Owners of small home pools want the floor cleaned without a hose, a mains cable in the water or an hour with a pole. They need a cordless robotic pool cleaner: put it in, let it cross the floor by itself, get it out from the pool's edge and rinse it. It works on flat and gently sloping floors in pools up to 8 × 4 m and 1.5 m deep. It doesn't climb walls. Leaves, grit and sand must stay inside when it stops or is lifted. Emptying it must need no tools.

It lives in chlorinated water at 10 to 35 °C and in full sun beside the pool. People may be near it, so fingers must not reach moving blades.

The buyer makes pool fittings and pump parts on its own lines. It has a toolroom, presses for plastics and rubber, extrusion, blow moulding, sheet-metal work, turning, milling, welding and electronics assembly. Its suppliers offer castings, forgings, springs, headed parts, foam, motors, batteries and bearings.

| Item | Target or limit |
|---|---|
| Volume | 20,000 a year |
| Outside size | 480 × 350 × 350 mm at most |
| Mass, dry | 5 kg at most |
| Lift while full of water | 140 N, at every point meant for lifting |
| Supply | 11.4 V battery, 20 W |
| Run per charge | 2 h |
| Charging | 8 h at most, from the buyer's 12.75 V, 0.7 A charger; its plug takes two 2.5 mm pins, 6 mm long and 9 mm apart |
| Sealing of electrics | IP68, at 1.5 m |
| Floor slope | up to 15° |
| Dirt | picks up 2 mm sand, keeps in 0.3 mm and larger |
| Factory cost | €75 at most |

## Design

**One pump for suction and travel**

The brief gives me 20 W and €75. Driven wheels would need two more motors, two more sealed shafts and something to steer them. I let one pump do both jobs: it draws water up through a dirt tray and blows it out backwards as a jet. The four wheels then run free.

Sand sets the flow. A natural 2 mm grain sinks at about 0.2 m/s. I choose 60 l/min, rising through two throats of 120 × 13 mm: 0.001 m³/s over 3,120 mm² gives 0.32 m/s. The outlet is about 26 × 16 mm clear of its two guide ribs, so the jet leaves at 2.4 m/s and pushes with 1 kg/s × 2.4 m/s = 2.4 N. The ribs also keep fingers from the impeller.

On a 15° slope that thrust has to beat the robot's weight in water. Two steel ballast bars low in the tray (0.31 kg each) and foam high under the cover keep it upright, and I estimate 3.6 N net. The slope then takes 3.6 × sin 15° = 0.9 N and leaves 1.5 N for drag and rolling.

**Turning round at a wall**

The robot must reverse when it meets a wall. A reversible pump with an outlet at each end needs valves, and on a timer it wastes battery against the wall. Instead I put the pump in a head that swivels on the cover and blows through whichever of two flow tubes is trailing. A motor for the swivel would need a drive and a position sensor, so the jet turns the head itself. Its line passes 13.9 mm beside the axis: 2.4 N × 13.9 mm = 33 mN·m.

A vane on the head's side decides when. While the robot travels, drag lays the vane back by up to 53°, and its claw hangs behind a stop on the cover. At a wall the drag goes, two small air floats raise the vane, the claw clears the stop and the head turns half a turn to the opposite stop. The claw lets go at 20°, so a 15° floor leaves 5° in hand.

The jet pushes about 24 mm above the swivel bearing, a tilting moment of 58 mN·m. On a plain bush 7 mm long that means some 8 N at each end. With friction of 0.2 at 25 mm radius it would take 80 mN·m, more than the jet has. A plastic ball bearing, 50 × 65 × 7, should take about 4. It runs wet, with an acetal ring over it against grit.

The tubes click round by hand, to 0, 10 or 20° at one end and 0 or 15° at the other, so that the track drifts across the pool. The wheel axles don't steer, so the tyres skid a little.

**Torque at the impeller**

At 1 kg/s, with a whirl of 2.4 m/s at 23 mm radius, the impeller needs 55 mN·m. A 545 can motor gives 22 mN·m at 6,000 rpm, so direct drive fails. A 12-tooth brass pinion on a 36-tooth acetal gear gives 22 × 3 × 0.9 = 59 mN·m at 2,000 rpm. That is a thin margin: the drag of both lip seals has to fit in the 4 mN·m left. It needs a flow test, and another impeller or gear ratio if the drag is more. The tooth force is 59 / 14.4 = 4 N, which is little for the 697 and 695 bearings. Their seats on the shaft are 0.008 mm over the bore, so that the inner rings don't creep, and the bearings have C3 clearance to allow for it.

**Keeping the water out**

Motor, battery and board share one capsule in the head, so no cable crosses the swivel. I stand the motor and the 68 mm pack side by side. Stacked, they would bring the handle to about 378 mm, over the 350 limit.

The capsule is a PC-ABS floor and a clear PC dome on a 2 mm O-ring in a 1.5 mm groove, squeezed 25 %, with eight screws. At 1.5 m the water adds 0.015 MPa × 6,650 mm² = 100 N, which closes the joint. A magnetic coupling would avoid a rubbing seal, but its magnets and wet bearings work against the cost aim. I take two lip seals with grease between them on a ground stainless track. The track isn't hardened, so the outer seal is a wearing part.

The switch is a magnet over a Hall sensor, so nothing pierces the wall there. Two charge pins and two water probes do pass through, each on its own O-ring. A heat-conducting silicone jacket leads the motor's loss of 6 to 7 W to the wetted dome. At an estimated 4.3 K/W the can runs up to 30 K over the water, 65 °C at worst.

**Tray, filter and lifting**

A silicone skirt reaches to 8 mm above the floor. A brush and a limp scraper hang between the throats, so dirt meets a throat first in both directions. A silicone flap shuts the throats when the flow stops. Two screened drains are held shut by suction and fall open on lifting.

The cover is held by two latches. Under it a 250 micron steel mesh sits in a frame with four turn buttons, so cleaning needs no tools.

Lifting by the handle pulls the head against a bottom plate under the cover's sleeve, at 35 N for each of its four screws if they share evenly. The hand is some 66 mm off the swivel, so a snatch loads one side more. A 2 m cord with a float wheel brings the robot up without a pole, if the float is within reach. In a 4 m wide pool it can lie 2 m from the edge, so the controller must end each run at a wall; how has still to be worked out. Even there, at 1.5 m depth, the float can lie some 1.5 m to the side of the handle, so the cord has to be shortened and the reach tried. The cord's pull lands 9 mm from the handle cap's rear screw, which takes 140 × 108 / 117 = 129 N.

**Making 20,000 a year**

At this volume moulds pay for nearly every plastic piece. I use ASA for the sunlit cover, head and wheels, black ABS for tray and pump casing, and acetal for the latches, their hinge blocks, the vane stops, the gear and the swivel's ring and plate. The tray needs six slides, for its axle bosses and end sockets. The cover is shaped to come from two plates, without slides.

Nearly all the metal in the water is 316 stainless. Vane pin and contact pins are headed; the axles are plain rods with a turned groove. The pump shaft is turned and ground, because seals run on it and bearings are pressed onto it. Flaps and the filter seal are die-cut. Motor, pack, bearings, lip seals, brush and screws are bought.

**Assembly and service**

Gear and bearings go on the shaft, and the shaft into the capsule floor. Seals and impeller follow from below, then motor bridge and pack from above. The board is screwed into the dome. Its four leads have keyed plugs, and the three from the pump have enough slack to be connected with the dome lying beside it. The capsule is closed on the pump casing and leak-tested before the shell hides it.

The head drops into the cover and the bottom plate holds it. To change the outer seal, the head comes out, then shell, dome and capsule floor, then the impeller.

**Check against the brief**

The taller vane blade and the float valves asked for below aren't in the model that follows yet; both hold up its release.

- Size: met without the trailing float, 428 over the end sockets, 311 over the latch bars, 310 high. With the float laid out behind it is 632 long; whether that counts is to be asked of the buyer.
- Mass: met on the estimate, 4.3 kg.
- 140 N lift: to be tested, at handle and cord, through to the latches.
- Supply: voltage met, three cells at 11.4 V. The 20 W motor and the board together would draw 20.3 W, just over, so the controller has to hold the total to 19 W, by firmware that isn't in the model yet. The limit costs some 2 % of the flow and 4 % of the thrust. The 2.3 N left still turn the head with 32 mN·m and pull 1.4 N more than a 15° slope takes.
- Run: not shown. 11.4 V × 3.5 Ah = 39.9 Wh, which at 20.3 W would last 1.97 h from a new pack, just short. A larger pack would cost more; at the 19 W limit this one gives 39.9 / 19 = 2.1 h. That is only 5 % in hand on the rated capacity, which ageing soon takes, so the run is to be timed with new and worn packs. If it falls short, the pack has to grow.
- Charging: met, 3.5 / 0.7 = 5 h plus the taper, about 6 h. The pins suit the plug.
- IP68 at 1.5 m: to be tested.
- Chlorine and sun: open. Both attack acetal, and sun attacks PP. Latches, vane stops, vane and the cord's PP float and ferrule need UV-stabilised grades, and the acetal pieces a load test after soaking in pool water.
- 15° slope: missed. Thrust suffices on paper, but by my sums the claw catches reliably up to about 8°, and a start from a wall at the foot of a 15° slope catches only on a full battery, and under the 19 W limit not at all. To be tested in a tank. The vane needs a taller blade. Its height has to be worked out for that start on a nearly empty battery, which gives less still; it may slow the head's turn.
- Dirt: missed once it stops or is lifted. The 0.25 mm meshes meet 0.3 mm while it runs. Light dirt could later leave by the two 14 × 4 mm drain slots in the cover, so each has the same mesh glued on from below. It could still leave by the 3 mm vents under the vane stops. That and sand pick-up are to be tested. The vents, where wet mesh would trap air, need small float valves, at some cost. Their size and seat have to be worked out; grit could hold them open, so they are to be tried in dirty water.
- Emptying without tools: met, latches and turn buttons work by hand.
- Fingers: the outlet's channels are about 8.5 mm wide, too narrow for an adult's finger, and the blades are over 60 mm away from there. With the filter out, a small child's finger, 5.6 mm thick, would reach them through an inlet grille of three bars, whose gaps are up to 8 mm. So the grille has five 2 mm bars, with (36 − 10) / 6 = 4.3 mm gaps, for a little flow. A child's finger is to be tested at both.
- Cost: not costed, so €75 is unproven; parts, moulds and labour have to be added up before release. The single motor, the passive turning, the lip seals and the moulded pieces serve it.

Two more weak spots are mine. The tray holds only about 5 litres by estimate, so a leafy pool will need a stop to empty it. How well the tubes steer by skidding is also a matter for the tank.

design.py (build123d, millimetres) builds the pieces and their assembly, and ends with product, the parts list, where each made piece names the folder of its shop programs. Its other words: bodies: what moves as one, the first standing still; joins: how the copies of a body hold; joints: a tree, each at 0 in the pose drawn; after: joints that move first; holds_by: the pair that keeps a setting, or hand, or load; stops: copies that meet at the end of a range; couples: gears, screws, belts and cables; rolls: how it runs on the floor; cables: drawn only; order: each copy with the way it comes from, and how far; show: about six seconds of the product at work; comes_out: pulls right out; along: threaded on before the wire is fixed; beside: lies by the product; limbs: a latch, tab or flap that bends as part of its piece; yearly: how many are made in a year; spec: the ratings, loads, sizes and flows of such a product; turn: leaves its place by turning; drives: what moves each axis. Part 1 of 3:

FILE: design.py
"""Cordless pool cleaner: wheeled debris tray, cover with two flow tubes, swivelling pump head."""
import math
from functools import cache

from build123d import *


# ---- Wheels
WIDTH, WHEEL_Y = 300, 123  # across the wheels; half the wheelbase
WHEEL_D, TYRE_W = 95, 36
AXLE_Z = WHEEL_D / 2
WHEEL_X = WIDTH / 2 - TYRE_W  # inner face of a wheel
RIM_D, DISC_D, TYRE_LIP = 86, 80, 3
GROOVES, LUGS, WHEEL_RIBS = 27, 3, 6
TYRE_BORE = 84  # as moulded, before it is stretched onto the rim
AXLE_D, AXLE_PLAY = 8, 0.3
AXLE_X, AXLE_LENGTH, KNURL_FROM = 92.8, 52, 34
CLIP_D, CLIP_OUTSIDE, CLIP_T = 7, 14, 0.9  # DIN 6799 size 7
CLIP_AT, SHIM_T = 3, 1.6

# ---- Tray
WALL, DRAFT, SEAM_GAP = 3.2, 2.5, 0.1
BODY_X, BODY_AT = 144, 95  # half width, at this height
BODY_TOP, FLOOR_Z = 165, 20
PLAN_ARCS = [(480, 12), (190, 25), (72, 44)]  # radius and sweep, from the side round to the end
CHIN_Y, CHIN_R = 150, 53
RAMP_X, RAMP_Y, RAMP_ANGLE = 54, 146, 37
WELL_X, WELL_Z, WELL_R = 101, 57, 58  # back wall and arch of a wheel well
BOSS_END = 124
NICHE_X, NICHE_Y, NICHE_Z = 121, 32, 50
SOCKET_Y, SOCKET_Z = 214, 64  # slotted bumper
SOCKET_W, SOCKET_H = 50, 10
SKID_X, SKID_Y, SKID_Z = 81, 171, 29
SKID_R, SKID_T = 11, 4
# 60 litres a minute run in under the skirt at 0.34 m/s and rise through the two throats at 0.32 m/s, which carries 2 mm sand.
PORT_L, PORT_W, PORT_Y = 120, 13, 14.5
MOUTH_L, MOUTH_W, MOUTH_Z = PORT_L + 6, 2 * PORT_Y + PORT_W + 6, 46
HEM_Z, HEM_T, HEM_SQUEEZE = 8, 1, 0.2  # the skirt's soft lips; its back is squeezed on each side
GROOVE_W, SLOT_DEPTH = 3, 8
FLAP_SIZE, FLAP_R = (MOUTH_L - 1, MOUTH_W - 1), 4
FLAP_T, FLAP_LIFT = 1, 45
KEEPER_W, KEEPER_T, KEEPER_PITCH = 12, 3, 45
SPACER_D, SPACER_H, FLAP_HOLE = 6, 0.8, 6.4  # the keeper stands on the tray through the flap
# Brush and scraper hang to the floor between the throats, so dirt meets a throat first whichever way the robot runs.
BLADE_Y, BLADE_Z, BLADE_T = 3.3, 32, 4  # their slots
BRUSH_L, SCRAPER_L, TUFT_PITCH, BLADE_SWING = 100, 116, 6, 60
# Suction holds the two screened drains shut; their flaps fall open when the robot is lifted out.
SCREEN_Y, SCREEN_SIZE, SCREEN_T = 118, (MOUTH_L + 2, MOUTH_W + 2), 2
BALLAST, BALLAST_PITCH = (160, 25.4, 9.525), 120
BALLAST_Y, BALLAST_Z = 62, 30  # roof of its pocket under the floor
GUSSET_Y = (108, 138)
GATE_AT, GATE_D = (0, 37), 3.6  # pip that the sprue leaves

# ---- Latches
LATCH_W, LATCH_T, KNEE_Z = 61, 2.8, 83
LATCH_SWING, HOOK_LIFT = 90, 5  # degrees
HOOK_T, HOOK_TIP, HOOK_RIBS = 2.3, 121.5, 3
HOOK_DROP, HOOK_RAMP = 2.2, 20  # the lip behind the ridge and its slope
RIDGE_LEAD, RIDGE_RAMP = 1.6, 30  # the ridge's lead-in and its slope
BAR_X, BAR_Z = 155.5, 68  # slotted bar
BAR_W, BAR_H = 52, 11
BAR_SLOT, BAR_SLOT_AT = (5.6, 22), (BAR_X - 5.2, 12.5)
POCKET_X, POCKET_Z = 117, 92
RIDGE_X, RIDGE_Z = 129, 99
HINGE_X, HINGE_Z = 135, 42
HINGE_PIN, HINGE_HOLE, HINGE_L = 3, 3.1, 60  # a slip fit; a rib at each end keeps it in
LUG_Y, LUG_T = 23, 4
BLOCK_X, BLOCK_T, BLOCK_PITCH = 127.5, 3, 24

# ---- Cover
CROWN_Z, CROWN_R = 151.5, 422  # middle strip
CREASE_X, SHOULDER_R, SHOULDER_FALL = 74, 340, 0.475
FLANK_X, FLANK_Z = 114, 132
FLANK_R, FLANK_LEAN = 350, 0.61
FENDER_X, FENDER_Y, FENDER_Z = 88, 121.5, 59
FENDER_R, FENDER_EDGE = 70.5, 10
COLLAR_D, COLLAR_Z, SEAT_Z = 126, 152.5, 148
SLEEVE_D, SLEEVE_Z = 65, 135
DRAIN_Y, DRAIN_Z, BADGE_Y = 191, 97, 85
SLOT_MESH = (18, 8)  # keeps the dirt in at each drain slot
# Air leaves each bay of the cover as the robot sinks: through the crown, the head's seat and a duct under each vane stop.
CROWN_VENT, CROWN_VENT_D = (26, -60), 2
VENT_D, SEAT_VENT, STOP_VENT = 3, (54, 15), (81.5, 8)
STOP_IN, STOP_OUT = 79, 108  # ends of a vane stop's foot
STOP_TIP, STOP_T = 160.5, 4
LIP_X, LIP_T = (101.5, 107.5), 1.9  # the lip that the vane hooks over
STOP_SEATS = [(86, 136), (100, 129)]  # x and height of the screw seats
BASE_SEATS = [(36, 112, 128), (29, 165, 110)]  # x, y and height of the screw seats
FILTER_X, FILTER_Y, FILTER_Z = 72, 100, 119
FILTER_R, FILTER_T, MESH_T = 20, 3, 0.3
FILTER_RIM, FILTER_LIP, FILTER_LIP_H = 4.5, 2.3, 7  # beyond the seal; the lip that slides over the cover's wall
BUTTON_X, BUTTON_Y, BUTTON_REACH = 83, 60, 16  # four turn buttons hold the filter
BUTTON_W, BUTTON_T, BUTTON_PIVOT, BUTTON_TURN = 11, 2.5, 5.5, 90
SEAL_W, SEAL_H = 4.2, 2  # closed-cell EPDM sponge, as cut
SEAL_GROOVE, SEAL_BED = 3.8, 1.3  # the frame's groove pinches it, so it stays in when the filter is rinsed
# Foam high over the ballast rights the robot and leaves it 3.6 N in water, light enough for the jet to steer and to climb 15 degrees.
TRIM_W, TRIM_Y, TRIM_Z = 144, (114, 178), 83
TRIM_POST = (30, 140)

# ---- Flow tubes
TUBE_Y, DECK_Z, FOOT_D = 132, 138.5, 40
TUBE_RISE, TUBE_TILT, TUBE_WALL = 33.3, 10, 2  # rise: of its axis over the deck
TUBE_IN, TUBE_OUT = -13, 65  # the mouths, along the axis
TUBE_MOUTHS = [(74, 60), (69, 56)]  # width and height of each
PLATE_Y, PLATE_W, PLATE_T = (91, 181), (100, 76), 3
SETTINGS, DETENT_LIFT = {"A": (0, 10, 20), "B": (0, 15)}, 5.5  # degrees
FINGER_R, FINGER_W, FINGER_T = 13, 6.5, 1.2  # detent finger
FINGER_ROOT, FINGER_TIP = 4.2, -10.5
NIB_D, NIB_OUT = 1.4, 1.4  # the rib on the finger that clicks into the notches
NIB_PRELOAD, NOTCH_HALF = 0.4, 40  # how far a notch holds the finger bent; half the notch's angle
PIVOT_D, PIVOT_Z, PIVOT_DEPTH = 7, -2.6, 6.3
PIVOT_TAPER, STOP_PIN = TUBE_TILT + 0.6, 4

# ---- Head
SKIN = 2.4
SKIRT_R, SKIRT_Z, LEDGE_Z, HIP_Z = 68, 174, 186, 178
HOOD_X, HOOD_Y = 25, 92
SPINE_Y, SPINE_Z, SPINE_R = 48, 180, 120  # centre and radius of the arched band
SPINE_X, SPINE_DRAFT = 17.7, 0.7
GRIP = [(78, 296), (98, 286.5), (117, 273.5), (132, 260.5), (139, 250)]
GRIP_HEEL, GRIP_ROOT = (139.5, 238), (92.5, 186.5)
EYE = [(48.2, 211), (47, 287), (66, 288), (92, 277), (116, 258), (128, 244), (94, 210), (72, 202)]
EYE_BEVEL = 1.9
CHEEK_X, CHEEK_R = 44, 230
CHEEK_TOP, CHEEK_DRAFT = 116, 3
FACET_X, FACET_Z, FACET_LEAN = 39.5, 248, 0.35
NOSE_Y, NOSE_Z, NOSE_D, HIP_X = -52, 240, 8.5, 66.3
WINDOW_Y, WINDOW_Z = 1, 283
WINDOW_W, WINDOW_L = 20, 7
CHARGE_X, CHARGE_Y, CHARGE_Z = 4.5, -11, 277
CAP_X, CAP_Y = 13.4, 10
CAP_SCREWS, CAP_POCKET = [(16, 292), (133, 246)], 6.6  # y and height
CAP_RIB = (60, 131.7)
EYE_X, EYE_Y, EYE_Z = 6, 124, 266  # the cord's two holes
SLIDER_Y, SLIDER_Z, SLIDER_TRAVEL = 46, 303.5, 8
SLIDER_W, SLIDER_L = 15, 14
CARRIER_Z, CARRIER_T = -2.7, 2.6  # below the slider
STEM_D, TENON_W, TENON_H = 5.1, 3.7, 1.2  # the slider's stem ends in two flats that clock the carrier
MAGNET_Y, MAGNET_Z, HALL_Y = 37.5, -24.9, 25  # 65 gauss at the Hall switch when on, 7 when off
MAGNET_D, MAGNET_H, POTTING = 6, 3, 0.8  # under epoxy
SHELL_SCREW_R, SHELL_SCREW_ANGLES = 61.5, (-120, -60, 22, 158)

# ---- Vane
VANE_Z, VANE_TILT, VANE_T = 166, 53, 3
HUB_D, HUB_IN, HUB_OUT, VANE_OUT = 15, 71, 98, 105
VANE_PIN, VANE_PIN_L, VANE_LUG = 4, 26, 5
VANE_SHANK, JOURNAL_END, VANE_PLAY = 5, 94.5, 0.2  # the pin's shoulder stops on the journal and leaves the vane its play
# The claw's face opens towards its tip, so the jet's push offsets its friction; it lets go when the vane has floated up to 20 degrees.
CLAW_R, CLAW_T, CLAW_Z = 9, 3.2, (-2.2, 6.2)
CLAW_FACE, CLAW_DROP = 10.2, 3  # radius of that face, and how far its centre lies under the hinge
CLAW_WEB, CLAW_THROAT = 100.3, (-55, 24)  # where its throat ends along the hinge, and between which angles it lies
VANE_FLOATS = [(60, 88), (60, 65)]
FLOAT_D, FLOAT_H = 19, 3  # the air in a float: so little that the head's own turn lays the vane back
FLOAT_WALL, FLOAT_SPIGOT = 1.5, 1.5

# ---- Pump
CASING_Z, VOLUTE_Z, ROOF_Z = 154.5, 157, 173
FLOOR_T, FLANGE_T = 3.5, 4
FLANGE_Z = ROOF_Z + FLOOR_T
SPIGOT_D, INLET_D, PLATE_SCREW_R = 50, 36, 21.3
# The head turns on a 6810 plastic ball bearing, which takes some 4 of the jet's 33 mN m; the glide ring over it keeps grit out.
RACE_Z, RACE_T, RACE_SHOULDER = 137.5, 7, 53
RING_T, RETAINER_T = 2, 3
NOZZLE_X, NOZZLE_W, NOZZLE_L, NOZZLE_SKEW = -2.5, 29, 21.5, 7
GUIDE_T, GUIDE_PITCH = 1.5, 10.2
WEEP_D, WEEP_R, WEEP_ANGLES = 6, 48, (14, 194)  # empty the room round the volute when the robot is lifted out
IMPELLER_D, BLADES = 46, 5
IMPELLER_Z, IMPELLER_TOP = 158.5, 171.5
# The shaft steps down from its gear to both ends, so no seat is pushed through another's bearing or seal.
SHAFT_STEP, TRACK_D, HUB_SEAT_D = 8.5, 6, 4  # under the gear, the seals and the impeller
SHAFT_FIT, SHAFT_FLAT, THREAD_D = 0.008, 1.5, 3  # m5 bearing seats, for bearings of C3 clearance
SHAFT_Z, SHAFT_SEAT, SHAFT_NECK = 157.5, 163.5, 165
SEAL_D, SEAL_T, SEAL_SQUEEZE = (14, 12), 4, 0.2  # two lip seals with grease between them; the outer one takes the silt
SEAL_Z = (ROOF_Z, ROOF_Z + SEAL_T)
LOWER_BEARING, UPPER_BEARING, BEARING_Z = (7, 17, 5), (5, 13, 4), (182.5, 194)  # 697 and 695: bore, outside, width
MODULE, PINION_TEETH, GEAR_TEETH, SHIFT = 0.8, 12, 36, 0.3
GEAR_Z, GEAR_W, GEAR_PLAY = 188, 5.5, 0.12
PINION_W, PINION_BORE, PINION_PLAY, LEAD_IN = 6.5, 3.145, 0.05, 0.3
MOTOR_Y, MOTOR_Z = -MODULE * (PINION_TEETH + GEAR_TEETH) / 2, 200
MOTOR_D, MOTOR_L = 36, 50  # 545 can motor
MOTOR_SHAFT, MOTOR_PILOT, MOTOR_PITCH = 3.17, 13, 25
# A conductive sleeve passes the motor's 6.7 W to the dome's wetted wall, 4.3 K/W in all: the can runs 30 K over the water.
JACKET_L, JACKET_BORE = 48, 35.1  # as moulded
JACKET_GROWTH, JACKET_PLAY = 0.4, 0.1  # a side: it grows on the can, and then is a slip fit in the dome
BRIDGE_T, BRIDGE_POSTS, BRIDGE_PEG = 3, [(-21, 7), (21, 7)], (0, -34)

# ---- Sealed capsule
CAPSULE_R, CAPSULE_SCREW_R = 56.5, 52.5
CAPSULE_SCREWS, CAPSULE_CLOCK = 8, 36.5
O_RING_D, O_RING_CORD = 90, 2
GLAND_DEPTH, GLAND_W = 1.5, 2.7
DOME_WALL = 2.5
CELL_D, PACK_Y, PACK_H = 18.6, 25.5, 68  # 18650 cells in their sleeve
PAD_SIZE, PAD_T, PAD_SQUEEZE = (3 * CELL_D - 1, CELL_D - 4), 4, 1.3
# height; y and radius of the front arc; x, y and radius of the rear arcs
DOME_ROWS = [(179.5, MOTOR_Y, 23.8, 18.5, PACK_Y, 14.6), (251, MOTOR_Y, 22.3, 18.5, PACK_Y, 13.1), (CHARGE_Z, 3, 17, 15, 27.6, 9.5)]
PROBE_X, PROBE_Y = 13, -25
PIN_D, PIN_WET, PIN_TAIL = 2.5, 6, 9.5  # a contact pin: how far it stands out, and its length under the collar
PIN_COLLAR, PIN_COLLAR_T, PIN_SEAT = 5.8, 1.1, 7  # the last: length of its boss
PIN_CORD, PIN_GLAND, PIN_GLAND_DEPTH = 1.5, 4.8, 2  # its O-ring
BOARD_Z, BOARD_T = 266, 1.6
BOARD_X, BOARD_Y = (15.5, 22), (-5, 34)
BOARD_SCREWS = [(-14.5, 28), (14.5, 28), (-12, 9)]
PLUGS, PLUG_Z = {"J1": (0, 29.5), "J2": (14.5, 19), "J3": (-14.5, 19), "J4": (12, 7)}, 257
HANK_Z, HANK_W = (210, 243), 10  # slack of the leads, between motor and pack

# ---- Retrieval float, where it lies behind the robot
WHEEL_FLOAT_D, RING_W, FLOAT_T = 116, 10, 2.4
DRUM_D, DRUM_H, SPOOL_D = 42, 34, 54
BARB, BARB_Z = 0.6, 2.5  # the spool snaps behind a bead in the drum
KNOT_D, KNOT_Z, KNOT_RIBS = 9, 11, 6  # the cord is knotted in a ribbed well of the wheel, so the spool carries no load
CORE_H = 15.5  # foam in the drum
BALL_D, CORD_D, CORD_Y = 37, 3.5, 238
FLOAT_AT, BALL_AT = (0, 360), (0, 275)
FERRULE_L, FERRULE_AT, FERRULE_FALL = 22, (EYE_Y + 29, EYE_Z - 6), 38

# ---- Thread-forming screws: pilot, clearance hole and boss for each size
PILOT = {2.2: 1.75, 2.9: 2.3, 3.5: 2.8}
CLEAR = {2.2: 2.6, 2.9: 3.3, 3.5: 4}
BOSS = {2.2: 5, 2.9: 6.5, 3.5: 7.5}
WASHER_T = 0.8

SUB, CUT_TO = Mode.SUBTRACT, Mode.INTERSECT
SIDES = (-1, 1)


def tan(degrees):
    return math.tan(math.radians(degrees))


def polar(radius, degrees):
    return radius * math.cos(math.radians(degrees)), radius * math.sin(math.radians(degrees))


def outline(points, plane=Plane.XY, radius=0):
    """A closed polygon on a plane; a third number rounds that corner."""
    with BuildSketch() as sketch:
        with BuildLine():
            Polyline([p[:2] for p in points], close=True)
        make_face()
        for p in points:
            if r := p[2] if len(p) > 2 else radius:
                fillet(sketch.vertices().sort_by_distance((*p[:2], 0))[0], r)
    face = sketch.face()
    return plane * (face if face.normal_at().Z > 0 else -face)


def both_sides(points):
    """Half an outline, completed by its mirror image."""
    return [*points, *[(-p[0], *p[1:]) for p in points[::-1] if p[0]]]


def post(spots, root, tip, d, draft=0.75, mode=Mode.ADD, plane=Plane.XY):
    """Round bosses or cored holes from root to tip; d at the tip, wider towards the root."""
    way, length = math.copysign(1, tip - root), abs(tip - root)
    places = [Plane(plane.from_local_coords((u, v, root)), x_dir=plane.x_dir, z_dir=plane.z_dir * way) for u, v in spots]
    add([Solid.make_cone(d / 2 + length * tan(draft), d / 2, length, at) if draft else Solid.make_cylinder(d / 2, length, at)
         for at in places], mode=mode)


def hole(spots, start, end, d, plane=Plane.XY):
    post(spots, start, end, d, 0, SUB, plane)


def cored(spots, mouth, end, d, plane=Plane.XY):
    """Holes left by a mould's tapered pins; d half-way down."""
    post(spots, mouth, end, d - abs(end - mouth) * tan(0.55), 0.55, SUB, plane)


def pad(x, y, size, root, tip, radius=0, draft=1, mode=Mode.ADD):
    """A drafted rectangular rib, block or pocket; size at its root."""
    with BuildSketch(Plane.XY.offset(root)) as sketch:
        with Locations((x, y)):
            RectangleRounded(*size, radius) if radius else Rectangle(*size)
    extrude(sketch.sketch, abs(tip - root), dir=(0, 0, math.copysign(1, tip - root)), taper=draft, mode=mode)


def slab(points, plane, root, tip, draft=0, mode=Mode.ADD, radius=0):
    """An outline drawn out along its plane's normal from root to tip."""
    draw(outline(points, radius=radius), root, tip, draft, mode, plane)


def draw(face, root, tip, draft=0, mode=Mode.ADD, plane=Plane.XY):
    """A face laid on a plane and drawn out from root to tip, narrowing by its draft."""
    way = math.copysign(1, tip - root)
    back = face if face.normal_at().Z * way < 0 else -face
    extrude(plane.offset(root) * back, abs(tip - root), dir=plane.z_dir * way, taper=draft, mode=mode)


def turned(points, mode=Mode.ADD):
    """A profile of (radius, height) revolved about z."""
    revolve(outline(points, Plane.XZ), Axis.Z, mode=mode)


def edges_between(part, first, second):
    """The edges where a face that passes one test meets a face that passes the other."""
    one = [e for f in part.faces() if first(f) for e in f.edges()]
    return [e for f in part.faces() if second(f) for e in f.edges() if any(e.is_same(o) for o in one)]


# ================================================================ Body forms
@cache
def body_plan(inset):
    """The body seen from above, drafted towards the floor."""
    grow = (BODY_TOP - BODY_AT) * tan(DRAFT) - inset
    with BuildPart() as plan:
        with BuildSketch(Plane.XY.offset(BODY_TOP)):
            with BuildLine():
                end, way = Vector(BODY_X + grow, 0), Vector(0, 1)
                chain = []
                for radius, sweep in PLAN_ARCS:
                    chain.append(JernArc(end, way, radius + grow, sweep, mode=Mode.PRIVATE))
                    end, way = chain[-1] @ 1, chain[-1] % 1
                side = chain[0] @ 1
                RadiusArc((side.X, -side.Y), side, -(PLAN_ARCS[0][0] + grow))
                add(chain[1:])
                mirror(chain[1:], Plane.XZ)
                mirror(about=Plane.YZ)
                mirror(TangentArc(end, (-end.X, end.Y), tangent=way), Plane.XZ)
            make_face()
        extrude(amount=-BODY_TOP, taper=DRAFT)
    return plan.part


@cache
def fender(inset):
    """The arch over one wheel."""
    r = FENDER_R - inset
    with BuildPart() as arch:
        profile = [(FENDER_X + inset - 8, 0), (FENDER_X + inset - 8, r - 22), (FENDER_X + inset / 2 + 2, r, FENDER_EDGE - inset), (170, r),
                   (170, 0)]
        revolve(outline(profile, Plane((0, FENDER_Y, FENDER_Z), x_dir=(1, 0, 0), z_dir=(0, 1, 0))),
                Axis((0, FENDER_Y, FENDER_Z), (1, 0, 0)))
    return arch.part


@cache
def cover_form(inset):
    """All that lies under the cover's skin, or under a surface this far inside it."""
    with BuildPart() as quarter:
        Box(165, 225, 170, align=Align.MIN)
        with Locations((0, 0, CROWN_Z - CROWN_R)):
            Cylinder(CROWN_R - inset, 400, rotation=(0, 90, 0), mode=CUT_TO)
        low, r = CROWN_Z - SHOULDER_R, SHOULDER_R - inset * math.hypot(1, SHOULDER_FALL)
        shoulder = [(-10, low), *[(x, low + r - (x - CREASE_X) * SHOULDER_FALL) for x in (-10, 180)], (180, low)]
        revolve(outline(shoulder, Plane.XZ).rotate(Axis((0, 0, low), (1, 0, 0)), 180), Axis((0, 0, low), (1, 0, 0)), mode=CUT_TO)
        far, r = FLANK_X - FLANK_R, FLANK_R - inset * math.hypot(1, FLANK_LEAN)
        flank = [(far, -10), *[(far - r - (FLANK_Z - z) * FLANK_LEAN, z) for z in (-10, 180)], (far, 180)]
        revolve(outline(flank, Plane.XZ), Axis((far, 0, 0), (0, 0, 1)), mode=CUT_TO)
        add(fender(inset))
        Box(152, 225, 170, align=Align.MIN, mode=CUT_TO)
        with Locations((0, 0, 66)):
            Box(152, 225, 110, align=Align.MIN, mode=CUT_TO)
        if inset != WALL / 2:
            broad = lambda f: f.geom_type == GeomType.CONE and f.area > 3000
            fillet(edges_between(quarter.part, broad, lambda f: f.geom_type != GeomType.PLANE and not broad(f) and f.center().X > 60), 5)
        # the fender's tail sweeps down to the latch
        with BuildSketch(Plane.YZ.offset(FLANK_X)):
            with BuildLine():
                tail = ThreePointArc((33, 81 - inset), (53 + inset / 2, 86 - inset), (73 + inset, 106 - inset / 2))
                Polyline(tail @ 1, (80, 66), (33, 66), tail @ 0)
            make_face()
        extrude(amount=152 - FLANK_X)
        # pocket for the latch
        pad(POCKET_X + 30, 0, (64 + 2 * inset, 2 * (NICHE_Y + 1 + inset)), 145, POCKET_Z - inset, 4 + inset, 2, SUB)
    with BuildPart() as form:
        add(quarter.part)
        mirror(about=Plane.XZ)
        mirror(about=Plane.YZ)
    return form.part


def crown_z(y):
    """Height of the cover's middle strip."""
    return CROWN_Z - CROWN_R + math.sqrt(CROWN_R ** 2 - y ** 2)


def crown(lift):
    """The cylinder of the cover's middle strip, or one this far above it."""
    return Solid.make_cylinder(CROWN_R + lift, 200, Plane((-100, 0, CROWN_Z - CROWN_R), x_dir=(0, 0, -1), z_dir=(1, 0, 0)))


def shoulder(lift):
    """The cone of the cover's right shoulder, or one this far above it."""
    r = SHOULDER_R + lift * math.hypot(1, SHOULDER_FALL)
    return Solid.make_cone(r, r - 50 * SHOULDER_FALL, 50, Plane((CREASE_X, 0, CROWN_Z - SHOULDER_R), x_dir=(0, 0, -1), z_dir=(1, 0, 0)))


@cache
def tray_form(inset):
    """The tray's outside, or a surface this far inside it; open to the top."""
    floor = FLOOR_Z + inset
    with BuildPart() as form:
        add(body_plan(inset))
        slab(both_sides([(CHIN_Y + 24, floor, CHIN_R - inset), (CHIN_Y + 74 - inset, FLOOR_Z + 58), (CHIN_Y + 74 - inset, BODY_TOP + 1)]),
             Plane.YZ, -160, 160, mode=CUT_TO)
        for s, y in AXLES:
            add(wheel_well(inset).moved(Pos(0, y, 0) * Rot(0, 0, 90 - 90 * s)), mode=SUB)
        if inset != WALL / 2:
            under = lambda f: f.normal_at().Z < -0.3 and f.center().Z < 60
            fillet(edges_between(form.part, under, lambda f: abs(f.normal_at().Z) < 0.1 and abs(f.normal_at().X) > 0.2), 10 - inset)
        for s in SIDES:
            # ramp under each end
            slope = Plane((0, s * RAMP_Y, FLOOR_Z), x_dir=(1, 0, 0),
                          z_dir=(0, s * math.cos(math.radians(RAMP_ANGLE)), math.sin(math.radians(RAMP_ANGLE))))
            slab(both_sides([(RAMP_X + inset / 2, -s * inset, 6 + inset), (RAMP_X + 30 + inset / 2, s * (24 - inset))]), slope, -20, 100,
                 mode=SUB)
            # niche for the latch
            pad(s * (NICHE_X + 20), 0, (42 + 2 * inset, 2 * (NICHE_Y + 1 + inset)), FLOOR_Z - 5, NICHE_Z + inset, 2 + inset, 1.5, SUB)
            # pocket for a ballast bar
            pad(0, s * BALLAST_Y, (BALLAST[0] + 1.5 + 2 * inset, BALLAST[1] + 1.5 + 2 * inset), FLOOR_Z, BALLAST_Z + inset, inset, 1.5, SUB)
    return form.part


@cache
def wheel_well(inset):
    r, back = WELL_R + inset, WELL_X - inset
    with BuildPart() as well:
        with BuildSketch(Plane.YZ.offset(back - 3)):
            with BuildLine():
                y, z = polar(r, 3)
                arch = ThreePointArc((y, WELL_Z + z), (0, WELL_Z + r), (-y, WELL_Z + z))
                foot = y + (WELL_Z + z) * tan(3)
                Polyline(arch @ 1, (-foot, 0), (foot, 0), arch @ 0)
            make_face()
        extrude(amount=70, taper=-0.6)
        split(bisect_by=Plane((back, 0, AXLE_Z), z_dir=(1, 0, -tan(1.5))))
    return well.part


# ================================================================ Tray and its fittings
AXLES = [(x, y) for x in SIDES for y in (-WHEEL_Y, WHEEL_Y)]
KEEPER_SCREWS = [(x * KEEPER_PITCH, 0) for x in (-1, 0, 1)]
BALLAST_SCREWS = [(x * BALLAST_PITCH / 2, y * BALLAST_Y) for x in SIDES for y in SIDES]
DRAIN_SCREWS = [(x, s * SCREEN_Y) for s in SIDES for x, _ in KEEPER_SCREWS]
BRUSH_SCREWS = [(s * (BRUSH_L / 2 + 3.5), -BLADE_Y) for s in SIDES]
DIVIDER_Z, DIVIDER_W = BLADE_Z - SLOT_DEPTH, 2 * PORT_Y - PORT_W  # the bar between the throats
DIVIDER_POCKET = (PORT_L + 1.5, DIVIDER_W - 5.6)
BLOCK_SCREWS = [(x * BLOCK_X, y * BLOCK_PITCH / 2) for x in SIDES for y in SIDES]


@cache
def axle_boss():
    """Bearing of one stub axle, with four gussets."""
    with BuildPart() as boss:
        post([(0, AXLE_Z)], WELL_X - 1, BOSS_END, 14, 1, plane=Plane.YZ)
        for angle in range(0, 360, 90):
            at = Plane((0, 0, AXLE_Z), x_dir=(0, *polar(1, angle)), z_dir=(1, 0, 0))
            loft([outline([(-t, 0), (t, 0), (t, h), (-t, h)], at.offset(x))
                  for x, t, h in ((WELL_X - 1.5, 1.2, 21), (BOSS_END - 2, 0.8, 8))])
    return boss.part


def axle_gussets():
    """Two beside each axle; the rest of the floor is smooth, so that it can be hosed out."""
    with BuildPart() as ribs:
        for s, y in [(s, e * y) for s in SIDES for e in SIDES for y in GUSSET_Y]:
            loft([outline([(s * x, y - t), (s * WELL_X, y - t), (s * WELL_X, y + t), (s * x, y + t)], Plane.XY.offset(z))
                  for x, t, z in ((68, 1.4, FLOOR_Z), (WELL_X - 5, 0.7, 90))])
        add(tray_form(WALL / 2), mode=CUT_TO)
    return ribs.part


def mouth_band(width):
    """A band round the suction mouth, on the middle line of the skirt's groove."""
    length, across = MOUTH_L + 1 + GROOVE_W, MOUTH_W + 1 + GROOVE_W
    with BuildSketch() as band:
        RectangleRounded(length + width, across + width, 5 + width / 2)
        RectangleRounded(length - width, across - width, 5 - width / 2, mode=SUB)
    return band.face()


def suction_mouth():
    """Two throats that rise to the check flap's seat, the slotted bar between them and the skirt's groove round them."""
    pad(0, 0, (MOUTH_L + 1, MOUTH_W + 1), FLOOR_Z + 1, MOUTH_Z, 4.5)
    pad(0, 0, (MOUTH_L + 2 * GROOVE_W + 7, MOUTH_W + 2 * GROOVE_W + 7), FLOOR_Z + 1, FLOOR_Z + SLOT_DEPTH + 2.6, 9)
    draw(mouth_band(GROOVE_W), FLOOR_Z, FLOOR_Z + SLOT_DEPTH, 0.6, SUB)
    pad(0, 0, (PORT_L, 2 * PORT_Y), FLOOR_Z, DIVIDER_Z, draft=0.6, mode=SUB)
    for s, length in zip(SIDES, (BRUSH_L, SCRAPER_L)):
        pad(0, s * PORT_Y, (PORT_L + 0.5, PORT_W + 0.5), FLOOR_Z, MOUTH_Z, 2, 0.6, SUB)
        pad(0, s * BLADE_Y, (length, BLADE_T), DIVIDER_Z, BLADE_Z, draft=0.6, mode=SUB)
    pad(0, 0, DIVIDER_POCKET, MOUTH_Z, BLADE_Z + 3, 1, mode=SUB)
    for s in SIDES:  # cores the bar's ends
        pad(s * (PORT_L / 2 - 1.5), -2.7, (4, 4.4), BLADE_Z + 3, DIVIDER_Z + 2.5, 0.8, mode=SUB)
    post(KEEPER_SCREWS, BLADE_Z + 2, MOUTH_Z, BOSS[2.9])
    cored(KEEPER_SCREWS, MOUTH_Z, MOUTH_Z - 10, PILOT[2.9])
    post(BRUSH_SCREWS, BLADE_Z + 2, DIVIDER_Z + 12.5, BOSS[2.9] - 0.5)
    cored(BRUSH_SCREWS, DIVIDER_Z, DIVIDER_Z + 10, PILOT[2.9])


def make_tray():
    with BuildPart() as tray:
        add(tray_form(0))
        add(tray_form(WALL), mode=SUB)
        with BuildPart(mode=Mode.PRIVATE) as below:
            add(cover_form(WALL).moved(Pos(0, 0, -SEAM_GAP)))
            Box(300, 440, 70, align=(Align.CENTER, Align.CENTER, Align.MIN))
        add(below.part, mode=CUT_TO)
        for s in SIDES:
            # slotted socket on each end
            pad(0, s * (SOCKET_Y - 5.5), (SOCKET_W, 11), SOCKET_Z + SOCKET_H, SOCKET_Z, 1.5)
            for x, w in ((-15, 14), (0, 8), (15, 14)):
                pad(x, s * (SOCKET_Y - 5.4), (w, 5.6), SOCKET_Z - 1, SOCKET_Z + SOCKET_H + 0.5, 1, mode=SUB)
            for e in SIDES:  # drain ports, and the ribs that keep a hinge pin in
                pad(0, s * SCREEN_Y + e * PORT_Y, (PORT_L, PORT_W), FLOOR_Z + WALL, FLOOR_Z, 2, mode=SUB)
                pad(s * HINGE_X, e * (HINGE_L / 2 + 1.7), (4, 3.2), NICHE_Z + 1, HINGE_Z - 2.5, draft=0.6)
        hole(DRAIN_SCREWS, FLOOR_Z, FLOOR_Z + WALL, CLEAR[2.9])
        suction_mouth()
        # skids under the corners
        with BuildPart(mode=Mode.PRIVATE) as skids:
            for x, y in [(x * SKID_X, y * SKID_Y) for x in SIDES for y in SIDES]:
                at = Plane((x, y, SKID_Z), x_dir=(0, 1, 0), z_dir=(1, 0, 0))
                lens = [(0, -SKID_T / 2), (SKID_R, -SKID_T / 2 + 0.8), (SKID_R, SKID_T / 2 - 0.8), (0, SKID_T / 2)]
                revolve(outline(lens, Plane(at.origin, x_dir=(0, 0, 1), z_dir=(0, 1, 0))), Axis(at.origin, (1, 0, 0)))
            add(tray_form(WALL / 2), mode=SUB)
        add(skids.part)
        for s, y in AXLES:
            turn = Pos(0, y, 0) * Rot(0, 0, 90 - 90 * s)
            add(axle_boss().moved(turn))
            hole([(y, AXLE_Z)], s * (WELL_X - 6), s * (BOSS_END + 1), AXLE_D + AXLE_PLAY, Plane.YZ)
        add(axle_gussets())
        post([GATE_AT], FLOOR_Z + 1, SKID_Z - SKID_R, GATE_D, 2)
        post(BALLAST_SCREWS, BALLAST_Z + 1, BALLAST_Z + 13, BOSS[3.5])
        cored(BALLAST_SCREWS, BALLAST_Z, BALLAST_Z + 10.5, PILOT[3.5])
        post(BLOCK_SCREWS, NICHE_Z + 1, NICHE_Z + 13, BOSS[3.5])
        cored(BLOCK_SCREWS, NICHE_Z, NICHE_Z + 11, PILOT[3.5])
    return tray.part


def make_check_flap():
    with BuildPart() as flap:
        with BuildSketch():
            RectangleRounded(*FLAP_SIZE, FLAP_R)
            with Locations(KEEPER_SCREWS):
                Circle(FLAP_HOLE / 2, mode=SUB)
        extrude(amount=FLAP_T)
    return flap.part


def make_flap_keeper():
    with BuildPart() as keeper:
        pad(0, 0, (FLAP_SIZE[0], KEEPER_W), 0, KEEPER_T, 3, 2)
        post(KEEPER_SCREWS, 0, -SPACER_H, SPACER_D)
        hole(KEEPER_SCREWS, -SPACER_H, KEEPER_T, CLEAR[2.9])
    return keeper.part


def make_ballast():
    with BuildPart() as bar:
        Box(*BALLAST, align=(Align.CENTER, Align.CENTER, Align.MIN))
        hole([(s * BALLAST_PITCH / 2, 0) for s in SIDES], 0, BALLAST[2], CLEAR[3.5])
    return bar.part


def make_drain_mesh():
    # the weave is drawn as a plain sheet
    with BuildPart() as mesh:
        with BuildSketch():
            RectangleRounded(*SCREEN_SIZE, FLAP_R)
            with Locations(KEEPER_SCREWS):
                Circle(CLEAR[2.9] / 2, mode=SUB)
        extrude(amount=MESH_T)
    return mesh.part


def make_drain_frame():
    """Clamps a drain's mesh to the floor; the keeper's screws come up into its bosses."""
    window = (PORT_L - 6) / 4
    with BuildPart() as frame:
        pad(0, 0, SCREEN_SIZE, 0, SCREEN_T, FLAP_R)
        for x, s in [(k * (window + 2), s) for k in (-1.5, -0.5, 0.5, 1.5) for s in SIDES]:
            pad(x, s * PORT_Y, (window, PORT_W), SCREEN_T, 0, 2, mode=SUB)
        pad(0, 0, (PORT_L, 1.6), SCREEN_T, SCREEN_T + 4)
        post(KEEPER_SCREWS, SCREEN_T, 11.5, BOSS[2.9])
        cored(KEEPER_SCREWS, 0, 9.7, PILOT[2.9])
    return frame.part


def make_mouth_skirt():
    """Brings the suction down to the floor; its four lips fold over leaves and steps."""
    with BuildPart() as lips:
        draw(mouth_band(GROOVE_W + 2 * HEM_SQUEEZE), FLOOR_Z, FLOOR_Z + SLOT_DEPTH, 0.6)
        for s in SIDES:
            pad(0, s * (MOUTH_W + 1 + GROOVE_W) / 2, (MOUTH_L - 1, HEM_T + 0.2), FLOOR_Z, HEM_Z, draft=0.6)
            pad(s * (MOUTH_L + 1 + GROOVE_W) / 2, 0, (HEM_T + 0.2, MOUTH_W - 1), FLOOR_Z, HEM_Z, draft=0.6)
    return lips.part


SCRAPER = both_sides([(BLADE_T / 2, 0), (BLADE_T / 2 + 0.15, -0.6), (BLADE_T / 2 + 0.15, -SLOT_DEPTH), (0.6, -SLOT_DEPTH), (0.4, -BLADE_Z)])


def make_scraper():
    """A limp blade whose back is squeezed into its slot; z = 0 is the slot's roof."""
    with BuildPart() as blade:
        slab(SCRAPER, Plane.YZ, -SCRAPER_L / 2, SCRAPER_L / 2)
    return blade.part


def make_brush():
    with BuildPart() as brush:
        pad(0, 0, (BRUSH_L + 0.04, BLADE_T + 0.04), -SLOT_DEPTH, 0, draft=0.6)
        post([((k - 7.5) * TUFT_PITCH, 0) for k in range(16)], -BLADE_Z, -SLOT_DEPTH, 2, 2)
    return brush.part


# ================================================================ Wheels: axis along z, outer face up
def lug(grow):
    """One of the tyre's three keys, and its notch in the disc."""
    return [(DISC_D / 2 + 2, -9 - grow), (DISC_D / 2 + 2, 9 + grow), (32 - grow, 4 + grow, 3), (32 - grow, -4 - grow, 3)]


AXLE_IN_WHEEL, HUB_Z = Pos(0, 0, AXLE_X - WHEEL_X), BOSS_END + 0.6 - WHEEL_X


def make_wheel():
    face = TYRE_W - TYRE_LIP
    with BuildPart() as wheel:
        turned([(0, TYRE_W), (DISC_D / 2 - 0.1, TYRE_W, 0.8), (DISC_D / 2, face), (RIM_D / 2 - 0.3, face), (RIM_D / 2, 7),
                (RIM_D / 2 - 2.2, 7),
                (RIM_D / 2 - 2.8, face - 2.5), (DISC_D / 2 - 2.5, face - 2.5), (DISC_D / 2 - 2.6, TYRE_W - 3.5), (0, TYRE_W - 3.5)])
        for k in range(LUGS):
            at = Plane.XY.rotated((0, 0, 360 / LUGS * k))
            slab([(DISC_D / 2 + 1, -10), (DISC_D / 2 + 1, 10), (29.5, 6, 3), (29.5, -6, 3)], at, face, face - 2.4, 1)
            slab(lug(0), at, TYRE_W, face, 1, SUB)
        # dished middle and the raised wedge with its vent
        with BuildSketch(Plane.XY.offset(TYRE_W)):
            Circle(19)
            add(outline([(1, -7), (1, 7), (30, 22), (30, -22)]), mode=SUB)
            add(outline([(-12, -1), (-12, 1), (2, 1), (2, -1)]), mode=SUB)
        extrude(amount=-1.2, mode=SUB)
        for s in SIDES:
            slab([(17, s * 15.3), (28, s * 21), (28, s * 22.4), (15, s * 15.7)], Plane.XY, TYRE_W, TYRE_W - 0.8, mode=SUB)
        with BuildSketch(Plane.XY.offset(TYRE_W)):
            Circle(DISC_D / 2 - 2.5)
            Circle(DISC_D / 2 - 3.7, mode=SUB)
            with PolarLocations(DISC_D / 2, LUGS):
                Rectangle(20, 24, mode=SUB)
        extrude(amount=-0.5, mode=SUB)
        hole([(12, 0)], TYRE_W, TYRE_W - 4, 2.5)
        post([(0, 0)], TYRE_W - 3, HUB_Z, 13.5)  # hub and ribs
        for k in range(WHEEL_RIBS):
            at = Plane.XY.rotated((0, 0, 360 / WHEEL_RIBS * (k + 0.5)))
            slab([(6, -1.1), (RIM_D / 2 - 1.5, -1.1), (RIM_D / 2 - 1.5, 1.1), (6, 1.1)], at, face - 0.3, HUB_Z + 1.5, 0.6)
        add(make_stub_axle().moved(AXLE_IN_WHEEL), mode=SUB)
    return wheel.part


def make_tyre():
    r, face = WHEEL_D / 2, TYRE_W - TYRE_LIP
    with BuildPart() as tyre:
        with BuildSketch(Plane.XZ):
            with BuildLine():
                tread = ThreePointArc((r - 1.7, 1.5), (r, TYRE_W / 2), (r - 1.7, TYRE_W - 1.5))
                Polyline(tread @ 1, (r - 3.2, TYRE_W), (DISC_D / 2, TYRE_W), (DISC_D / 2, face), (TYRE_BORE / 2 - 0.4, face),
                         (TYRE_BORE / 2 - 0.1, 7), (RIM_D / 2 + 0.1, 0), (r - 3.2, 0), tread @ 0)
            make_face()
        revolve(axis=Axis.Z)
        for k in range(LUGS):
            slab(lug(-0.1), Plane.XY.rotated((0, 0, 360 / LUGS * k)), face, TYRE_W)
        with BuildPart(mode=Mode.PRIVATE) as grooves:
            for edge, end in ((0, TYRE_W / 2 - 4), (TYRE_W, TYRE_W / 2 + 4)):
                loft([outline([(r - depth, -w), (r + 1, -w - 0.4), (r + 1, w + 0.4), (r - depth, w)], Plane.XY.offset(z))
                      for z, depth, w in ((edge, 2.8, 1.7), (end, 1.4, 1.3))])
        with PolarLocations(0, GROOVES):
            add(grooves.part, mode=SUB)
    return tyre.part


AXLE_PROFILE = [(0, 0), (AXLE_D / 2 - 0.5, 0), (AXLE_D / 2, 0.5), (AXLE_D / 2, AXLE_LENGTH - 1), (AXLE_D / 2 - 0.5, AXLE_LENGTH),
                (0, AXLE_LENGTH)]
CLIP_GROOVE = (CLIP_AT - CLIP_T - 0.05, CLIP_AT)


def make_stub_axle():
    start, end = CLIP_GROOVE
    with BuildPart() as axle:
        turned(AXLE_PROFILE)
        turned([(CLIP_D / 2, start), (AXLE_D, start), (AXLE_D, end), (CLIP_D / 2, end)], SUB)
    return axle.part


# ================================================================ Latches, drawn on the right side
def flank_x(z):
    return FLANK_X + (FLANK_Z - z) * FLANK_LEAN


LATCH_IN = BODY_X + 0.3

def make_latch():
    top, lip = RIDGE_Z - 0.03, RIDGE_X - 0.1 - HOOK_DROP / tan(HOOK_RAMP)
    inner = [(HINGE_X + 2, 32), (LATCH_IN - 1.6, 48, 12), (LATCH_IN, KNEE_Z, 8), (flank_x(top) + 0.5, top), (RIDGE_X - 0.1, top),
             (lip, RIDGE_Z - HOOK_DROP), (HOOK_TIP, RIDGE_Z - HOOK_DROP + 0.5)]
    # the hook's ribbed finger ledge
    ledge = [(HOOK_TIP + 2 * k + run, RIDGE_Z + 0.6 + 0.8 * k + rise)
             for k in range(HOOK_RIBS) for run, rise in ((0.4, 0.7), (1.2, 0.7), (2, 0.2))]
    outer = [*ledge, (RIDGE_X - 1, top + HOOK_T + 1.1), (RIDGE_X + 0.5, top + HOOK_T + 0.4), (flank_x(top) + 1.7, top + HOOK_T, 3),
             (LATCH_IN + HOOK_T, KNEE_Z + 0.8, 10), (LATCH_IN + LATCH_T, BAR_Z + 5), (LATCH_IN + LATCH_T - 1.6, 47.3, 14),
             (HINGE_X + 4.9, 32)]
    plinth = [(LATCH_IN + 1, BAR_Z - 3), (LATCH_IN + LATCH_T + 0.35, BAR_Z - 2), (LATCH_IN + LATCH_T + 0.35, BAR_Z + BAR_H + 1),
              (LATCH_IN + 1, BAR_Z + BAR_H + 2)]
    web = [(HINGE_X + 1.8, HINGE_Z - 2), (HINGE_X + 5.6, HINGE_Z - 3.3), (HINGE_X + 6.4, HINGE_Z - 0.9), (HINGE_X + 2.6, HINGE_Z + 0.4)]
    knuckle = LUG_Y - LUG_T / 2 - 0.4
    bar = [(LATCH_IN + 1, BAR_Z), (BAR_X, BAR_Z, 1), (BAR_X, BAR_Z + BAR_H, 1), (LATCH_IN + 1, BAR_Z + BAR_H)]
    with BuildPart() as latch:
        for shape, half in ((inner + outer, LATCH_W / 2), (web, knuckle), (plinth, BAR_W / 2 + 2), (bar, BAR_W / 2)):
            slab(shape, Plane.XZ, 0, half, 0.55)
        post([(HINGE_X, HINGE_Z)], 0, knuckle, 6.6, 0.55, plane=Plane.XZ)
        pad(BAR_SLOT_AT[0], -BAR_SLOT_AT[1], BAR_SLOT, BAR_Z + BAR_H + 1, BAR_Z - 1, 0.8, mode=SUB)
        cored([(HINGE_X, HINGE_Z)], knuckle, 0, HINGE_PIN + 0.3, Plane.XZ)
        mirror(about=Plane.XZ)
    return latch.part


def make_hinge_block():
    with BuildPart() as block:
        pad(BLOCK_X + 3.5, 0, (16.4, 2 * LUG_Y + LUG_T + 1), NICHE_Z, NICHE_Z - BLOCK_T, 1)
        for s in SIDES:
            pad(HINGE_X, s * LUG_Y, (7, LUG_T), NICHE_Z - 2, HINGE_Z - 3.4, 0.5, 0.75)
        pad(HINGE_X - 10.35, 0, (3.4, 16), NICHE_Z - 2, HINGE_Z - 1.98, draft=0.6)  # ends the latch's swing
        hole([(HINGE_X, HINGE_Z)], -HINGE_L / 2, HINGE_L / 2, HINGE_HOLE, Plane.XZ)
        hole(BLOCK_SCREWS[2:], NICHE_Z, NICHE_Z - BLOCK_T, CLEAR[3.5])
    return block.part


# ================================================================ Cover and its fittings
SEATS = {z: [(s * x, 0) for s in SIDES] for x, z in STOP_SEATS} | {z: [(s * x, e * y) for s in SIDES for e in SIDES]
    for x, y, z in BASE_SEATS}
FILTER_TOP = FILTER_Z + FILTER_T
BUTTONS = [(s * BUTTON_X, e * BUTTON_Y) for s in SIDES for e in SIDES]
BUTTON_Z = FILTER_Z - BUTTON_T - 0.2
TRIM_SCREWS = [(e * TRIM_POST[0], s * TRIM_POST[1]) for s in SIDES for e in SIDES]
BADGE = [(RectangleRounded(24.5, 22, 1), 0.4), (Ellipse(11, 8.5), 0.8)]


def make_cover():
    with BuildPart() as inner:
        # locating lip, filter wall, screw seats and the head's sleeve
        add(body_plan(WALL + 0.4))
        add(body_plan(WALL + 2.2), mode=SUB)
        add(cover_form(WALL / 2).moved(Pos(0, 0, -6)), mode=SUB)
        Box(300, 440, 140, mode=SUB)
        Box(300, 2 * (NICHE_Y + 7), 400, mode=SUB)
        pad(0, 0, (2 * FILTER_X + 2.6, 2 * FILTER_Y + 2.6), CROWN_Z, FILTER_TOP, FILTER_R + 1.3, 0.6)
        with BuildSketch(Plane.XY.offset(FILTER_TOP)):
            RectangleRounded(2 * FILTER_X - 1.7, 2 * FILTER_Y - 1.7, FILTER_R - 0.85)
        extrude(amount=CROWN_Z - FILTER_TOP, taper=0.6, mode=SUB)
        post(BUTTONS, CROWN_Z, FILTER_Z, BOSS[2.9], 0.6)
        post(BUTTONS, FILTER_Z, BUTTON_Z, BUTTON_PIVOT, 0.6)
        post(TRIM_SCREWS, CROWN_Z, TRIM_Z, BOSS[2.9] - 0.5, 0.6)
        for z, spots in SEATS.items():
            post(spots, CROWN_Z, z - WALL, BOSS[2.9] + 5)
        post([(0, 0)], CROWN_Z, SEAT_Z - WALL, COLLAR_D - 1, 2)
        post([(0, 0)], SEAT_Z, SLEEVE_Z, SLEEVE_D + 6)
        for angle in range(0, 180, 60):  # ribs that lead the handle's pull from the sleeve to the filter wall
            reach = min(FILTER_X / abs(polar(1, angle)[0]), FILTER_Y / max(polar(1, angle)[1], 0.1))
            slab(both_sides([(reach, -1), (reach, 1)]), Plane.XY.rotated((0, 0, angle)), CROWN_Z, RACE_Z + 1, 0.6)
        for s in SIDES:
            slab(drain(s, 2.5), Plane.XY, 120, DRAIN_Z - 2.5, 4)
    with BuildPart() as room:
        add(cover_form(WALL))
        add(inner.part, mode=SUB)
    with BuildPart() as cover:
        add(cover_form(0))
        post([(0, 0)], SEAT_Z - 1.5, COLLAR_Z, COLLAR_D - 1, 6)
        add(body_plan(-0.4), mode=CUT_TO)
        add(room.part, mode=SUB)
        post([(0, 0)], COLLAR_Z + 1, SEAT_Z, COLLAR_D - 8.2, 4, SUB)
        post([(0, 0)], SEAT_Z, RACE_Z, SLEEVE_D - 0.08, 0.5, SUB)
        post([(0, 0)], RACE_Z, SLEEVE_Z, SLEEVE_D - 5, 1, SUB)
        hole([(s * CROWN_VENT[0], s * CROWN_VENT[1]) for s in SIDES], CROWN_Z, RACE_Z + 2, CROWN_VENT_D)
        hole([(s * x, e * y) for x, y in (SEAT_VENT, STOP_VENT) for s in SIDES for e in SIDES], CROWN_Z, RACE_Z + 2, VENT_D)
        for s in SIDES:
            # ridge that the latch snaps over, with a lead-in on its outer side
            ridge = [(RIDGE_X - 0.3, RIDGE_X + 4.6, 27, POCKET_Z - 1), (RIDGE_X - 0.05, RIDGE_X + 4.4, 26.6, RIDGE_Z - RIDGE_LEAD),
                     (RIDGE_X, RIDGE_X + 4.4 - RIDGE_LEAD / tan(RIDGE_RAMP), 26.5, RIDGE_Z)]
            loft([outline([(s * x, y), (s * u, y), (s * u, -y), (s * x, -y)], Plane.XY.offset(z)) for x, u, y, z in ridge], ruled=True)
            slab(drain(s, 0), Plane.XY, 120, DRAIN_Z, 4, SUB)
            pad(0, s * (DRAIN_Y + 2.5), (14, 4), DRAIN_Z + 1, DRAIN_Z - 4, 1.5, mode=SUB)
        for z, spots in SEATS.items():
            post(spots, CROWN_Z, z, BOSS[2.9] + 0.5, mode=SUB)
            hole(spots, z, z - WALL, CLEAR[2.9])
        cored(BUTTONS, BUTTON_Z, BUTTON_Z + 18, PILOT[2.9])
        cored(TRIM_SCREWS, TRIM_Z, TRIM_Z + 14, PILOT[2.9])
        # oval seat of the badge in its square field
        for shape, depth in BADGE:
            with BuildPart(mode=Mode.PRIVATE) as seat:
                extrude(shape.moved(Pos(0, -BADGE_Y, 130)), 20)
                add(crown(-depth), mode=SUB)
            add(seat.part, mode=SUB)
    return cover.part


def make_slot_mesh():
    # the weave is drawn as a plain sheet
    with BuildPart() as mesh:
        pad(0, 0, SLOT_MESH, 0, MESH_T, draft=0)
    return mesh.part


def drain(s, grow):
    """Outline of the drain pocket at one end of the cover."""
    return both_sides([(15.5 + grow, s * (DRAIN_Y - 9 - grow), 3 + grow), (9.5 + grow, s * (DRAIN_Y + 8.5 + grow), 3 + grow)])


def vent_ducts():
    """Lead the cover's air out from under a vane stop's foot."""
    with BuildPart() as ducts:
        for s in SIDES:
            pad(STOP_VENT[0] - 1, s * STOP_VENT[1], (8, VENT_D + 1.5), 135, CROWN_Z + 1, 1)
        add(shoulder(1.4), mode=CUT_TO)
    return ducts.part


def make_vane_stop():
    with BuildPart() as stop:
        slab([(STOP_IN, -12), (STOP_OUT, -9), (STOP_OUT, 9), (STOP_IN, 12)], Plane.XY, 128, 154, 1, radius=1.5)
        add(shoulder(2.6), mode=CUT_TO)
        fin = [(83, 144), (STOP_OUT - 0.1, 132), (STOP_OUT + 0.1, 138.5), (113.5, 154, 3), (111, STOP_TIP, 3), (LIP_X[0] - 0.2, STOP_TIP),
               (96, 146.5, 3), (83, 149.4)]
        with BuildPart():
            slab(fin, Plane.XZ, -STOP_T, STOP_T)
            for s in SIDES:
                split(bisect_by=Plane((0, s * (STOP_T / 2 - 0.3), STOP_TIP), z_dir=(0, -s, -tan(0.7))))
        reach = math.sqrt((CLAW_R - 0.1) ** 2 - (VANE_Z - STOP_TIP) ** 2)
        slab([(0, STOP_TIP), (-reach, STOP_TIP), (1.4 - reach, STOP_TIP - 1.3), (0, STOP_TIP - LIP_T)], Plane.YZ, *LIP_X)
        add(shoulder(0.1), mode=SUB)
        add(vent_ducts(), mode=SUB)
        with BuildPart():  # screw bosses
            for x, z in STOP_SEATS:
                post([(x, 0)], CROWN_Z, z, BOSS[2.9])
            add(shoulder(1.5), mode=CUT_TO)
        for x, z in STOP_SEATS:
            cored([(x, 0)], z, CROWN_Z + 0.5 - (x - CREASE_X) * SHOULDER_FALL, PILOT[2.9])
    return stop.part


def make_trim_float():
    """Closed-cell foam under the rear end of the cover; the cover's screws are reached through it."""
    with BuildPart() as foam:
        pad(0, sum(TRIM_Y) / 2, (TRIM_W, TRIM_Y[1] - TRIM_Y[0]), TRIM_Z, CROWN_Z, 8, 1.5)
        add(cover_form(WALL).moved(Pos(0, 0, -0.5)), mode=CUT_TO)
        post(TRIM_SCREWS[2:], CROWN_Z, TRIM_Z, BOSS[2.9] + 0.3, 1.5, SUB)
        post([(s * x, y) for s in SIDES for x, y, _ in BASE_SEATS], CROWN_Z, TRIM_Z, BOSS[2.9] + 5.5, 1.5, SUB)
    return foam.part


def make_filter_frame():
    """Slides over the cover's filter wall; it lifts out by its middle rib once the buttons are turned."""
    with BuildPart() as frame:
        rim = lambda out: (2 * (FILTER_X + out), 2 * (FILTER_Y + out))
        pad(0, 0, rim(FILTER_RIM), 0, FILTER_T + FILTER_LIP_H, FILTER_R + FILTER_RIM)
        inside = FILTER_RIM - FILTER_LIP
        pad(0, 0, rim(inside + 0.1), FILTER_T + FILTER_LIP_H, FILTER_T, FILTER_R + inside, mode=SUB)
        with BuildSketch():
            RectangleRounded(2 * FILTER_X - 16, 2 * FILTER_Y - 16, FILTER_R - 8)
            with GridLocations(44, 0, 2, 1):
                Rectangle(4, 2 * FILTER_Y, mode=SUB)
            with GridLocations(0, 47, 1, 3):
                Rectangle(2 * FILTER_X, 4, mode=SUB)
        extrude(amount=FILTER_T, mode=SUB)
        add(make_filter_mesh(), mode=SUB)
        with BuildSketch(Plane.XY.offset(FILTER_T)):
            add(seal_band(SEAL_GROOVE))
        extrude(amount=-SEAL_BED, mode=SUB)
        pad(0, 0, (2 * FILTER_X - 12, 2), 0, -10)
    return frame.part


def make_filter_button():
    """z = 0 bears on the filter's rim; its nose points along -x."""
    with BuildPart() as button:
        reach = BUTTON_REACH - BUTTON_W / 2
        pad(-reach / 2, 0, (reach + BUTTON_W, BUTTON_W), 0, -BUTTON_T, BUTTON_W / 2 - 0.5)
        pad(4.5 - BUTTON_REACH, 0, (8, 2), -BUTTON_T, -BUTTON_T - 7)
        hole([(0, 0)], 0, -BUTTON_T, BUTTON_PIVOT + 0.25)
    return button.part


def seal_band(width):
    with BuildSketch() as band:
        RectangleRounded(2 * FILTER_X + width, 2 * FILTER_Y + width, FILTER_R + width / 2)
        RectangleRounded(2 * FILTER_X - width, 2 * FILTER_Y - width, FILTER_R - width / 2, mode=SUB)
    return band.sketch


def make_filter_mesh():
    # the weave is drawn as a plain sheet
    with BuildPart() as mesh:
        with BuildSketch(Plane.XY.offset((FILTER_T - MESH_T) / 2)):
            RectangleRounded(2 * FILTER_X - 8, 2 * FILTER_Y - 8, FILTER_R - 4)
        extrude(amount=MESH_T)
    return mesh.part


def make_filter_seal():
    with BuildPart() as seal:
        extrude(seal_band(SEAL_W), SEAL_H)
    return seal.part


# ================================================================ Flow tubes, drawn at the rear end; a tube's origin is on its deck
NIB_R = FINGER_R + FINGER_T / 2 + NIB_OUT - NIB_D / 2
TUBE_AXIS = Plane((0, 0, TUBE_RISE), x_dir=(1, 0, 0), z_dir=(0, *polar(1, TUBE_TILT)))
TUBE_MOUTH = TUBE_AXIS.offset(TUBE_IN).rotated((-27, 0, 0))
TUBE_WAIST = Plane(TUBE_AXIS.origin, x_dir=(1, 0, 0), z_dir=(0, *polar(1, TUBE_TILT + 90)))


def tube_form(inset, past=0):
    (w0, h0), (w1, h1) = TUBE_MOUTHS
    with BuildPart() as form:
        for along in (TUBE_IN - 6 - past, TUBE_OUT + past):
            share = (along - TUBE_IN) / (TUBE_OUT - TUBE_IN)
            with BuildSketch(TUBE_AXIS.offset(along)):
                Ellipse((w0 + (w1 - w0) * share) / 2 - inset, (h0 + (h1 - h0) * share) / 2 - inset)
        loft(ruled=True)
    return form.part


def flow_tube_blank():
    with BuildPart() as tube:
        add(tube_form(0))
        split(bisect_by=TUBE_MOUTH)
        with BuildPart(mode=Mode.PRIVATE) as foot:
            # the foot's ring and finger lean with the tube, so that they draw with it
            for r, grow, mode in ((FOOT_D / 2, 0.4, Mode.ADD), (FOOT_D / 2 - 2, -0.4, SUB)):
                for z, more in ((0.1, 0), (20, grow)):
                    with BuildSketch(Plane((0, -z * tan(TUBE_TILT), z))):
                        Circle(r + more)
                loft(mode=mode)
            # pivot, stop pin and the detent finger with its nib
            post([(0, 0)], 8, PIVOT_Z, PIVOT_D, PIVOT_TAPER)
            post([(-FINGER_R, 0)], 9, PIVOT_Z + 0.2, STOP_PIN, PIVOT_TAPER)
            with BuildPart(mode=Mode.PRIVATE) as finger:
                pad(0, 0, (FINGER_W + 0.3, FINGER_T + 0.3), 17, 0, draft=0.55)
                pad(0, (FINGER_T / 2 + NIB_OUT - 0.4) / 2, (NIB_D + 0.3, FINGER_T / 2 + NIB_OUT + 0.7), 17, 0, NIB_D / 2 + 0.1, 0.55)
            add(finger.part.moved(Pos(0, FINGER_R, FINGER_TIP) * Rot(TUBE_TILT, 0, 0)))
            # side and top ribs
            for s in SIDES:
                rib = [(s * 34, 0), (s * 40.3, 3), (s * 37.5, 38), (s * 33, 40)]
                slab(rib, TUBE_WAIST, -1.1, 1.1)
            slab([(5, 28.5), (7, 30.7), (42, 29.8), (43, 27.5)], Plane(TUBE_AXIS.origin, x_dir=TUBE_AXIS.z_dir, z_dir=(1, 0, 0)), -0.8, 0.8)
            split(bisect_by=TUBE_MOUTH)
        add(foot.part)
        add(tube_form(TUBE_WALL, 15), mode=SUB)
        post([(0, 0)], PIVOT_Z, PIVOT_Z + 3, 1, PIVOT_TAPER, SUB)  # centres the drill
    return tube.part


def make_flow_tube():
    with BuildPart() as tube:
        add(flow_tube_blank())
        hole([(0, 0)], PIVOT_Z, PIVOT_Z + PIVOT_DEPTH, PILOT[2.9])
    return tube.part


WELL_AT = (-2.3, TUBE_Y + FINGER_R - 0.6)
